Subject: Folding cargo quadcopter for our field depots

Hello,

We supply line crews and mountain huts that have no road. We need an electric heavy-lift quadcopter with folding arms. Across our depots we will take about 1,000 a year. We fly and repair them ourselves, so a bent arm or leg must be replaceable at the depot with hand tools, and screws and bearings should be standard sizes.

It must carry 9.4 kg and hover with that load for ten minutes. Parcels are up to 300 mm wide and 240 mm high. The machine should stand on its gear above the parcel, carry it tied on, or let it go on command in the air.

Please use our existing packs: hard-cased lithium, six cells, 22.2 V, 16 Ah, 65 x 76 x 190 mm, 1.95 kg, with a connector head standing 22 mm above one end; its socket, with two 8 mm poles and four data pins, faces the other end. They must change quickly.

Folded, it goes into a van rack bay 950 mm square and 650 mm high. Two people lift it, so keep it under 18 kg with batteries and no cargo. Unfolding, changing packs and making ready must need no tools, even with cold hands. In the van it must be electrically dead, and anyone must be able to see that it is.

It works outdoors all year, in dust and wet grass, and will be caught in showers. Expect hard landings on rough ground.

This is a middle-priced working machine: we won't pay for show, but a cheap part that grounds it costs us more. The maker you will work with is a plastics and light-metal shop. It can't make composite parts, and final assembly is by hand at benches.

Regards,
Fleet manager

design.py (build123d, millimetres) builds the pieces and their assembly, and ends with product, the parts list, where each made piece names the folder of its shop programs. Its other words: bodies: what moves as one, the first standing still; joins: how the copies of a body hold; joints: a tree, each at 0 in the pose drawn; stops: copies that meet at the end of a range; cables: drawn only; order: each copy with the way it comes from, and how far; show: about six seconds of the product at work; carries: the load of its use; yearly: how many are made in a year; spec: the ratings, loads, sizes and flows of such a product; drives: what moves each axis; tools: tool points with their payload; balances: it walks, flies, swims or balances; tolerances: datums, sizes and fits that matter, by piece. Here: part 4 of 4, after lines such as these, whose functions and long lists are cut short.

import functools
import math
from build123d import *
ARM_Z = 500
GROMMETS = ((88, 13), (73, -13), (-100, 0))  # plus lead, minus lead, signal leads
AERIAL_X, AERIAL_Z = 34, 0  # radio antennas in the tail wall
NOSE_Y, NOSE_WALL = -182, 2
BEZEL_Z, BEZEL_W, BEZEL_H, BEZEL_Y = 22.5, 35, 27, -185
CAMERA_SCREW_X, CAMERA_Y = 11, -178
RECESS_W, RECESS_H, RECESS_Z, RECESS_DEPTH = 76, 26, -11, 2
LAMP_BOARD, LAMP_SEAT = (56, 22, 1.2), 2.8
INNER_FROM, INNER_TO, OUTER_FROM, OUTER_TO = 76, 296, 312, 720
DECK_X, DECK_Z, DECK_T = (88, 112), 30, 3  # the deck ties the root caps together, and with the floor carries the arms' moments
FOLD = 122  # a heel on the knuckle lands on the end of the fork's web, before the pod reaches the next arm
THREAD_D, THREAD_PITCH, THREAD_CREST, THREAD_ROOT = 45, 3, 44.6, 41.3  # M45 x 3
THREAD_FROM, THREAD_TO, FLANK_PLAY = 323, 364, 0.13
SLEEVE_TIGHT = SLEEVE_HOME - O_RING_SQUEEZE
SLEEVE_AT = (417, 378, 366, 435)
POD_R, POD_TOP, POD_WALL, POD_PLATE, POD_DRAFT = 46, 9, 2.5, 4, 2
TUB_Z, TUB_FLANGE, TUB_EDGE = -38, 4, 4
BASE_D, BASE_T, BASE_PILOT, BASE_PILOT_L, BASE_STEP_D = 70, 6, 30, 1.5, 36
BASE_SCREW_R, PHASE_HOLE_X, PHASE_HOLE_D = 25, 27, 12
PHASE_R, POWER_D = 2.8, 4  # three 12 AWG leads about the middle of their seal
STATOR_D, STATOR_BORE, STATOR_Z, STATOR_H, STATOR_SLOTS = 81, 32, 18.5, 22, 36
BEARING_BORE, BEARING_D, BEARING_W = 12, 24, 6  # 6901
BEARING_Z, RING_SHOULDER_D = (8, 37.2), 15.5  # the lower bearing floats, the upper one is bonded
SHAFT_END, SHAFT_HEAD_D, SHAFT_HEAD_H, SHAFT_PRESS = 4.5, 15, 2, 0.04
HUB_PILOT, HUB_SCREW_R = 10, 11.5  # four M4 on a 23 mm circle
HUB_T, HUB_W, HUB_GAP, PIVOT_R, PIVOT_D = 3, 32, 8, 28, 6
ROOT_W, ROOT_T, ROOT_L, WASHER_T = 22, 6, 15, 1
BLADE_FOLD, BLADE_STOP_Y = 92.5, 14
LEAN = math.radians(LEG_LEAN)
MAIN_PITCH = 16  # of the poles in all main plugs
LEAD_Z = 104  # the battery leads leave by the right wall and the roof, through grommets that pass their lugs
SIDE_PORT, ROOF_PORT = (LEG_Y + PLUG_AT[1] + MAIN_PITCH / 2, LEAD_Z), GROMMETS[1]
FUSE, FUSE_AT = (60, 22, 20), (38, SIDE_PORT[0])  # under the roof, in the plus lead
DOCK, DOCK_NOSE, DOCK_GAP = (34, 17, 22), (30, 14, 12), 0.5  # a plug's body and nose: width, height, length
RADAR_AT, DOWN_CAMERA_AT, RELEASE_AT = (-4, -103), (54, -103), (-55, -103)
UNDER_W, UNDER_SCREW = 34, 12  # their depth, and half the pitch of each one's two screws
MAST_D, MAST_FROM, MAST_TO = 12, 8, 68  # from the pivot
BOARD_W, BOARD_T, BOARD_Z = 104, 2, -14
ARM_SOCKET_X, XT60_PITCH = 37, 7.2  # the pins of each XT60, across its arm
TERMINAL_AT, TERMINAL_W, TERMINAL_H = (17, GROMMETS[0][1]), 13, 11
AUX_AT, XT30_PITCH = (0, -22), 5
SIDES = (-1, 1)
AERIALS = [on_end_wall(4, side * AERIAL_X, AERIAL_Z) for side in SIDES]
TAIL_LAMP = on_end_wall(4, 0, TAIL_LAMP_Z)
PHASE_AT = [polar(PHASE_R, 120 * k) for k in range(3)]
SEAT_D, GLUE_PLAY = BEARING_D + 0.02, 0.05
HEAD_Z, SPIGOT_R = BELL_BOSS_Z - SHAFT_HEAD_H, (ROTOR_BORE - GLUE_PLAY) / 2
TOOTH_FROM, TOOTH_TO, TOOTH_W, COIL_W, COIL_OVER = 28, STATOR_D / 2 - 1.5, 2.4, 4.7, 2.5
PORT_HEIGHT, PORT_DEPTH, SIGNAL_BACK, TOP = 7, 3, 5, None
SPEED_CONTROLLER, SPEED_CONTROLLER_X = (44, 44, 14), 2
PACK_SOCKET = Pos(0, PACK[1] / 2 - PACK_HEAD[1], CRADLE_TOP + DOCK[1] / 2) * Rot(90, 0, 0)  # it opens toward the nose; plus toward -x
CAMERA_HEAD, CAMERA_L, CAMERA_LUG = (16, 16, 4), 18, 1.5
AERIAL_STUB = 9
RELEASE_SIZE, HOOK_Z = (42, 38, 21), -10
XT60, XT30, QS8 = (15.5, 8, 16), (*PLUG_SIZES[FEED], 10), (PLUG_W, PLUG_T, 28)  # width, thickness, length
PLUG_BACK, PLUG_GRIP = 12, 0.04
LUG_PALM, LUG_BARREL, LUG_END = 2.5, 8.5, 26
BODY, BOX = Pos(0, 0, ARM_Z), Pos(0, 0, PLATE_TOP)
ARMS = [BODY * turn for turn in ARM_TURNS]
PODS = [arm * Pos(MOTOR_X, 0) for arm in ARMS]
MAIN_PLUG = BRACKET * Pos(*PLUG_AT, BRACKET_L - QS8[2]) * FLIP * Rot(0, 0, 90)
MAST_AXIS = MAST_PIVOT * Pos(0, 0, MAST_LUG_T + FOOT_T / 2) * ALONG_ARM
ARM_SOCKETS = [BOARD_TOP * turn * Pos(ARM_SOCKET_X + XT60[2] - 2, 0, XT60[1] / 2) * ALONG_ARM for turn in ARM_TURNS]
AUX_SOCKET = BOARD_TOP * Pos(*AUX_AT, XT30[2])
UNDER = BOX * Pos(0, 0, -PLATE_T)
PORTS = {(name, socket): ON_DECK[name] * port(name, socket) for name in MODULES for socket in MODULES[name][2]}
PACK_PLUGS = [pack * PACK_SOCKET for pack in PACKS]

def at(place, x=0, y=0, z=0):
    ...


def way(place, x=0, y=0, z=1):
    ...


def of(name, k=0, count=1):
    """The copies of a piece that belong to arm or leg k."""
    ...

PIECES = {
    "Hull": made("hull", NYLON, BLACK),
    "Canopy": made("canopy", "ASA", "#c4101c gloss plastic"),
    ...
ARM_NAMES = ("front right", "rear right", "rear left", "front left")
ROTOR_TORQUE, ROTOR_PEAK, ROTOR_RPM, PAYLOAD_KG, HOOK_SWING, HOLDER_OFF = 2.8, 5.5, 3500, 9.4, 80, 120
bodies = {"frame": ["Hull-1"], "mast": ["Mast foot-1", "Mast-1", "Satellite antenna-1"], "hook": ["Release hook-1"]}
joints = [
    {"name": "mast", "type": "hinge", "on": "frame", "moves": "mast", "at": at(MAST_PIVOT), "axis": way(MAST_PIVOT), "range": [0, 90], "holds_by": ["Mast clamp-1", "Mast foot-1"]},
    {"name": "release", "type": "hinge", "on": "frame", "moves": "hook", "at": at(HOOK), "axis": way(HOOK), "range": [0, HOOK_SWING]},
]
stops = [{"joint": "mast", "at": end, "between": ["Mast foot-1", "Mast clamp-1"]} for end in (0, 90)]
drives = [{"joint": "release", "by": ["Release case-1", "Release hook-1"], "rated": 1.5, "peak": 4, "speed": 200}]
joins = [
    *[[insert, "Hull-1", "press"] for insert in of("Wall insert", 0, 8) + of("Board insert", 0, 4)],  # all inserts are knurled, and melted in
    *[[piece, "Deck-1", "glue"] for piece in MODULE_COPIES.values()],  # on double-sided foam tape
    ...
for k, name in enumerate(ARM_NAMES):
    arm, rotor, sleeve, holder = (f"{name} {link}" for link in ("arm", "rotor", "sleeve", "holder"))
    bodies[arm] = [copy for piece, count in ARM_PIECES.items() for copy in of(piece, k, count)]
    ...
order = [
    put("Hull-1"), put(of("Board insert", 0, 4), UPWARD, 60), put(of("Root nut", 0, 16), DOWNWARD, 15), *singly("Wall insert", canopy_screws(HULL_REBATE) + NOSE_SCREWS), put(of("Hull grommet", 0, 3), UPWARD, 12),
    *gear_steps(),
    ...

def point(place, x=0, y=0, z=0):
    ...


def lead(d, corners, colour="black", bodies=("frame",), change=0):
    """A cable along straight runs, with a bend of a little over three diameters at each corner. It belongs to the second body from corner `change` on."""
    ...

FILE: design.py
def arm_lead(k, d, colour, start, y, z, end_y):
    """From the fuselage to a speed controller. In the inner tube the bundle is wound twice about its axis, which gives the slack for the fold."""
    arm, outer, top = ARMS[k], f"{ARM_NAMES[k]} arm", TUB_Z + POD_WALL + SPEED_CONTROLLER[2]
    cable = lead(d, [*start, point(arm, SLACK_FROM, y, z)], colour)
    for n in range(1, SLACK_STEPS + 1):
        f = n / SLACK_STEPS
        turn = arm * Rot(720 * f * f * (3 - 2 * f), 0, 0)
        rate = 4 * math.pi * 6 * f * (1 - f) / (SLACK_TO - SLACK_FROM)
        cable["through"].append(["frame", at(turn, SLACK_FROM + f * (SLACK_TO - SLACK_FROM), y, z), way(turn, 1, -rate * z, rate * y)])
    cable["through"].append(["frame", at(arm, INNER_TO, y, z), way(arm, 1, 0, 0)])
    tail = [point(arm, OUTER_FROM, y, z), point(PODS[k], -SPEED_CONTROLLER[0] / 4, y, z), point(PODS[k], -SPEED_CONTROLLER[0] / 4, end_y, top)]
    cable["through"] += lead(d, tail, colour, (outer,))["through"]
    return cable


def plug(name, socket, out=0):
    return point(PORTS[name, socket], z=SIGNAL_BACK + out)


def inside(*points):
    return [point(BODY, *p) for p in points]


def in_box(*points):
    return [point(BOX, *p) for p in points]


# Rails
#   44.4 V: two packs in series; a jumper joins the left one's minus to the right one's plus. The left one's plus runs through the 150 A fuse and the QS8 arming plug
#   (the only isolator; the transmitter stops the motors) to J1 of the power board, the right one's minus to J2. 70 A in loaded hover, 170 A at full thrust, which the flight
#   controller allows for 10 s in any minute. Plugs 180 A, terminals 250 A, 6 AWG silicone leads. Each lead is made up on the bench, and passes its grommets lug first.
#   44.4 V, 3 A fuse: from the power board's XT30 to the power module's.
#   12 V, 5 A, from the power module, each outlet limited by itself: radio with its fan 0.9 A and bus hub 3 A on 5 A plugs, lamp board 0.12 A.
#   5 V, 3 A, from the power module's own converter, on two 3 A poles each way: flight controller.
# Loads
#   Each motor: three 12 AWG phase leads from the 80 A speed controller in its pod; it needs no encoder or brake.
#   Each speed controller, 43 A at full thrust: a 12 AWG pair from an XT60 on the power board, and a signal lead from the flight controller.
#   Nose camera, downward camera and both antennas (50 ohm coax): from the radio. Satellite receiver, compass and tail lamp: from the bus hub.
#   Release servo and radar altimeter: one bus cable from the hub, looped from the first to the second.
#   Both packs: a bus cable from the hub, looped over the data pins of their plugs; the flight controller reads charge, current, cells and temperature, and lands on a warning.
BEND_RADII, MAIN_D, SIGNAL_D, LINK_D, COAX_D, CARGO_D = 3.05, 8, 2.5, 3, 2, 3.5
SLACK_FROM, SLACK_TO, SLACK_STEPS = 130, 250, 16
POWER_AT, SIGNAL_AT = (6.5, -9), (10.5, -8)
PORT_Z_ON_DECK, LUG_Z = DECK_Z + DECK_T + PORT_HEIGHT, BOARD_Z + BOARD_T + TERMINAL_H + LUG_BARREL / 2
POLE_Z, DATA_Z, ARCH_Z = PACK_SOCKET.position.Z, 93, 63
PLUS_PORT, MINUS_PORT, (SIGNAL_X, _) = GROMMETS
MODULE_LINKS = (("power", "controller"), ("power", "radio"), ("power", "hub"), ("radio", "controller"), ("hub", "controller"))


def from_lug(grommet):
    return inside((TERMINAL_AT[0] + LUG_END, grommet[1], LUG_Z), (*grommet, LUG_Z))


def pack_pin(k, side, out=0):
    return point(PACK_PLUGS[k], side * MAIN_PITCH / 2, 0, DOCK_GAP + DOCK[2] + out)


def data_pin(k, side, out=0):
    return point(PACK_PLUGS[k], side * SIGNAL_D, DATA_Z - POLE_Z, DOCK_GAP + DOCK[2] + out)


def fuse_end(side, out=0):
    return point(BOX, FUSE_AT[0] + side * (FUSE[0] / 2 + out), FUSE_AT[1], LEAD_Z)


def main_pin(side, up=0):
    return point(MAIN_PLUG, side * MAIN_PITCH / 2, 0, -QS8[2] - up)

def arch(a, b):
    """A link between the tops of two modules."""
    ends = plug(a, b), plug(b, a)
    return lead(LINK_D, [ends[0], *inside(*[(end.X, end.Y, ARCH_Z) for end in ends]), ends[1]])


def looped(a, b, drop):
    """A short lead between the rear faces of two fittings under the box."""
    return lead(SIGNAL_D, [point(UNDER, x, y, -drop) for x, y in (a, (a[0], -70), (b[0], -70), b)])


def down_the_side(n):
    """Through the hull's floor and down the left wall of the box; n counts the cables that lie side by side."""
    step = 3.2 * n
    return [*inside((SIGNAL_X + step, -2.5, -6 - step), (SIGNAL_X + step, -2.5, -50)), *in_box((-108 + step, -8 + step, 90), (-107 + step, -15 + step, -14))]


Z = PORT_Z_ON_DECK
TO_FUSE, DATA_X = pack_pin(0, -1).Y - FUSE_AT[1], MINUS_PORT[0] + (MAIN_D + SIGNAL_D) / 2
cables = [
    lead(MAIN_D, [pack_pin(0, 1), pack_pin(0, 1, TO_FUSE), pack_pin(1, -1, TO_FUSE), pack_pin(1, -1)]),
    lead(MAIN_D, [pack_pin(0, -1), pack_pin(0, -1, TO_FUSE), fuse_end(-1, 8), fuse_end(-1)], "red"),
    lead(MAIN_D, [fuse_end(1), main_pin(-1, (fuse_end(1).Z - main_pin(-1).Z) / math.cos(LEAN)), main_pin(-1)], "red"),
    lead(MAIN_D, [*from_lug(PLUS_PORT), *inside((*PLUS_PORT, -42)), main_pin(1, 60), main_pin(1)], "red"),
    lead(MAIN_D, [*from_lug(MINUS_PORT), *in_box((*ROOF_PORT, POLE_Z)), pack_pin(1, 1, 20), pack_pin(1, 1)]),
    lead(SIGNAL_D, [plug("hub", "packs"), plug("hub", "packs", 21), *inside((54, 14, Z), (54, 12, 18), (DATA_X, MINUS_PORT[1], 18)), *in_box((DATA_X, ROOF_PORT[1], DATA_Z), (70, 30, DATA_Z)), data_pin(1, 1, 12), data_pin(1, 1)]),
    lead(SIGNAL_D, [data_pin(1, -1), data_pin(1, -1, 9), data_pin(0, 1, 9), data_pin(0, 1)]),
    lead(3.5, [point(AUX_SOCKET, z=XT30[2]), *inside((*AUX_AT, 20), (57, 0, 20), (57, -22, Z), (57, -34, Z)), plug("power", "battery", 11), plug("power", "battery")], "red"),
    *[arch(a, b) for a, b in MODULE_LINKS],
    lead(SIGNAL_D, [plug("power", "lamp"), plug("power", "lamp", 16), *inside((0, -150, RECESS_Z), (0, NOSE_Y + RECESS_DEPTH + LAMP_SEAT + LAMP_BOARD[2], RECESS_Z))]),
    lead(SIGNAL_D, [plug("radio", "camera"), plug("radio", "camera", 13), *inside((0, -148, BEZEL_Z), (0, CAMERA_Y + CAMERA_L, BEZEL_Z))]),
    lead(COAX_D, [plug("radio", "antenna 1"), plug("radio", "antenna 1", 8), *inside((-66, 95, Z), (-AERIAL_X, 104, 30)), point(BODY * AERIALS[0], z=-29), point(BODY * AERIALS[0], z=-AERIAL_STUB)]),
    lead(COAX_D, [plug("radio", "antenna 2"), plug("radio", "antenna 2", 13), *inside((-71, 100, Z), (AERIAL_X, 108, Z)), point(BODY * AERIALS[1], z=-25), point(BODY * AERIALS[1], z=-AERIAL_STUB)]),
    lead(SIGNAL_D, [plug("hub", "tail lamp"), plug("hub", "tail lamp", 9), point(BODY * TAIL_LAMP, z=-37), point(BODY * TAIL_LAMP)]),
    lead(SIGNAL_D, [plug("hub", "satellite"), plug("hub", "satellite", 25.5), *inside((-58.5, 16, Z), (-58.5, 8, 10), (SIGNAL_X, 3.5, 2), (SIGNAL_X, 3.5, -52), (-128, 8, -52), (-142, 62, -40)),
                    point(ARMS[2], 170, 28, -20), point(ARMS[2], 196, 28, -16), point(MAST_AXIS, -6, -16, 28), point(MAST_AXIS, 0, -10, 50), point(MAST_AXIS, 0, -10, MAST_TO)], bodies=("frame", "mast"), change=10),
    lead(CARGO_D, [plug("hub", "cargo"), plug("hub", "cargo", 20), *inside((-53, 8, Z), (-53, -2, 6)), *down_the_side(0), *in_box((-100, RELEASE_AT[1], -14), (RELEASE_AT[0] - RELEASE_SIZE[0] / 2, RELEASE_AT[1], -14))]),
    lead(SIGNAL_D, [plug("radio", "down camera"), plug("radio", "down camera", 8), *inside((-56, -32, Z), (-56, -14, Z), (-56, -8, 2)), *down_the_side(1),
                    *in_box((-90, -58, -14), (DOWN_CAMERA_AT[0], -58, -14), (DOWN_CAMERA_AT[0], DOWN_CAMERA_AT[1] + UNDER_W / 2, -14))]),
    looped((RELEASE_AT[0], RELEASE_AT[1] + RELEASE_SIZE[1] / 2), (RADAR_AT[0] - 12, RADAR_AT[1] + UNDER_W / 2), 7),
]
for k, name in enumerate(ARM_NAMES):
    for side, colour in zip(SIDES, ("black", "red")):
        pins = [point(ARM_SOCKETS[k], side * XT60_PITCH / 2, 0, PLUG_BACK + out) for out in (0, 8)]
        cables.append(arm_lead(k, POWER_D, colour, [*pins, point(ARMS[k], 100, side * POWER_AT[0], POWER_AT[1])], side * POWER_AT[0], POWER_AT[1], side * POWER_AT[0]))
    socket, y = f"arm {k + 1}", (1, -1, 1, -1)[k] * SIGNAL_AT[0]
    down = plug("controller", socket, 19)
    cables.append(arm_lead(k, SIGNAL_D, "white", [plug("controller", socket), down, Vector(down.X, down.Y, ARM_Z + SIGNAL_AT[1]), point(ARMS[k], 68, y, SIGNAL_AT[1])], y, SIGNAL_AT[1], y))
    for (x, y), colour in zip(PHASE_AT, ("yellow", "blue", "red")):
        heights = (TUB_Z + POD_WALL + SPEED_CONTROLLER[2], -16, -2, STATOR_Z - COIL_OVER)
        cables.append(lead(POWER_D, [point(PODS[k], PHASE_HOLE_X + x - back, y, z) for back, z in zip((9, 9, 0, 0), heights)], colour, (f"{name} arm",)))


def all_arms(joint, values):
    return {f"{name} {joint}": value for name, value in zip(ARM_NAMES, values)}


show = [
    {"move": all_arms("fold", [FOLD] * 4), "seconds": 1},
    {"move": all_arms("fold", [0] * 4), "seconds": 1},
    {"move": {**all_arms("sleeve.slide", [x - THREAD_TO for x in SLEEVE_AT]), "mast": 90}, "seconds": 0.5},
    {"move": {**all_arms("sleeve.slide", [x - SLEEVE_TIGHT for x in SLEEVE_AT]), **all_arms("sleeve.turn", [360 * (THREAD_TO - SLEEVE_TIGHT) / THREAD_PITCH] * 4)}, "seconds": 1},
    {"move": all_arms("holder", [HOLDER_OFF] * 4), "seconds": 0.5},
    {"move": {**all_arms("blade 1", [BLADE_FOLD] * 4), **all_arms("blade 2", [BLADE_FOLD] * 4)}, "seconds": 1},
    {"move": {**all_arms("rotor", [1440] * 4), "release": HOOK_SWING}, "seconds": 2, "steady": True},
]

product = {
    "name": "Heavy-lift folding cargo quadcopter drone",
    "yearly": 1000,
    "pieces": PIECES,
    "bodies": bodies,
    "joins": joins,
    "joints": joints,
    "stops": stops,
    "drives": drives,
    "tools": [{"on": "Battery plate-1", "at": at(UNDER), "payload_kg": PAYLOAD_KG}],
    "balances": True,
    "cables": cables,
    "tolerances": {
        "Motor base": {"general": "ISO 2768-mK", "datums": [[BASE_PILOT / 2 + 2, 0, POD_TOP], [SEAT_D / 2, 0, BEARING_Z[1]]], "features": [{"at": [SEAT_D / 2, 0, BEARING_Z[1]], "size": "JS6", "ra": 0.8}]},
        "Motor shaft": {"general": "ISO 2768-mK", "datums": [[SHAFT_HEAD_D / 2 - 0.5, 0, HEAD_Z], [BEARING_BORE / 2, 0, BEARING_Z[1]]], "features": [{"at": [BEARING_BORE / 2, 0, BEARING_Z[1]], "size": "js6", "ra": 0.8}]},
        "Hub spacer": {"general": "ISO 2768-mK", "datums": [[HUB_SCREW_R, 0, 0]], "features": [{"at": [HUB_SCREW_R, 0, HUB_GAP], "place": 0.05}]},
        **{name: {"datums": [[ROOT_L / 2, 0, -ROOT_T / 2]], "features": [{"at": [ROOT_L / 2, 0, ROOT_T / 2], "place": 0.14}]} for name in ("Propeller blade CW", "Propeller blade CCW")},
    },
    "order": order,
    "show": show,
    # Cargo hangs from the four eyes. To be dropped it lies in a strap from the rear right eye to the release, and so under the middle.
    "carries": [{"on": of("Cargo eye", 0, 4), "newtons": 9.81 * PAYLOAD_KG}, {"on": ["Release hook-1"], "newtons": 9.81 * PAYLOAD_KG}],
    "spec": {"grams": 16000, "volts": 44.4, "watts": 3100, "run_hours": 0.17, "use": "outdoor", "rpm": ROTOR_RPM},
}
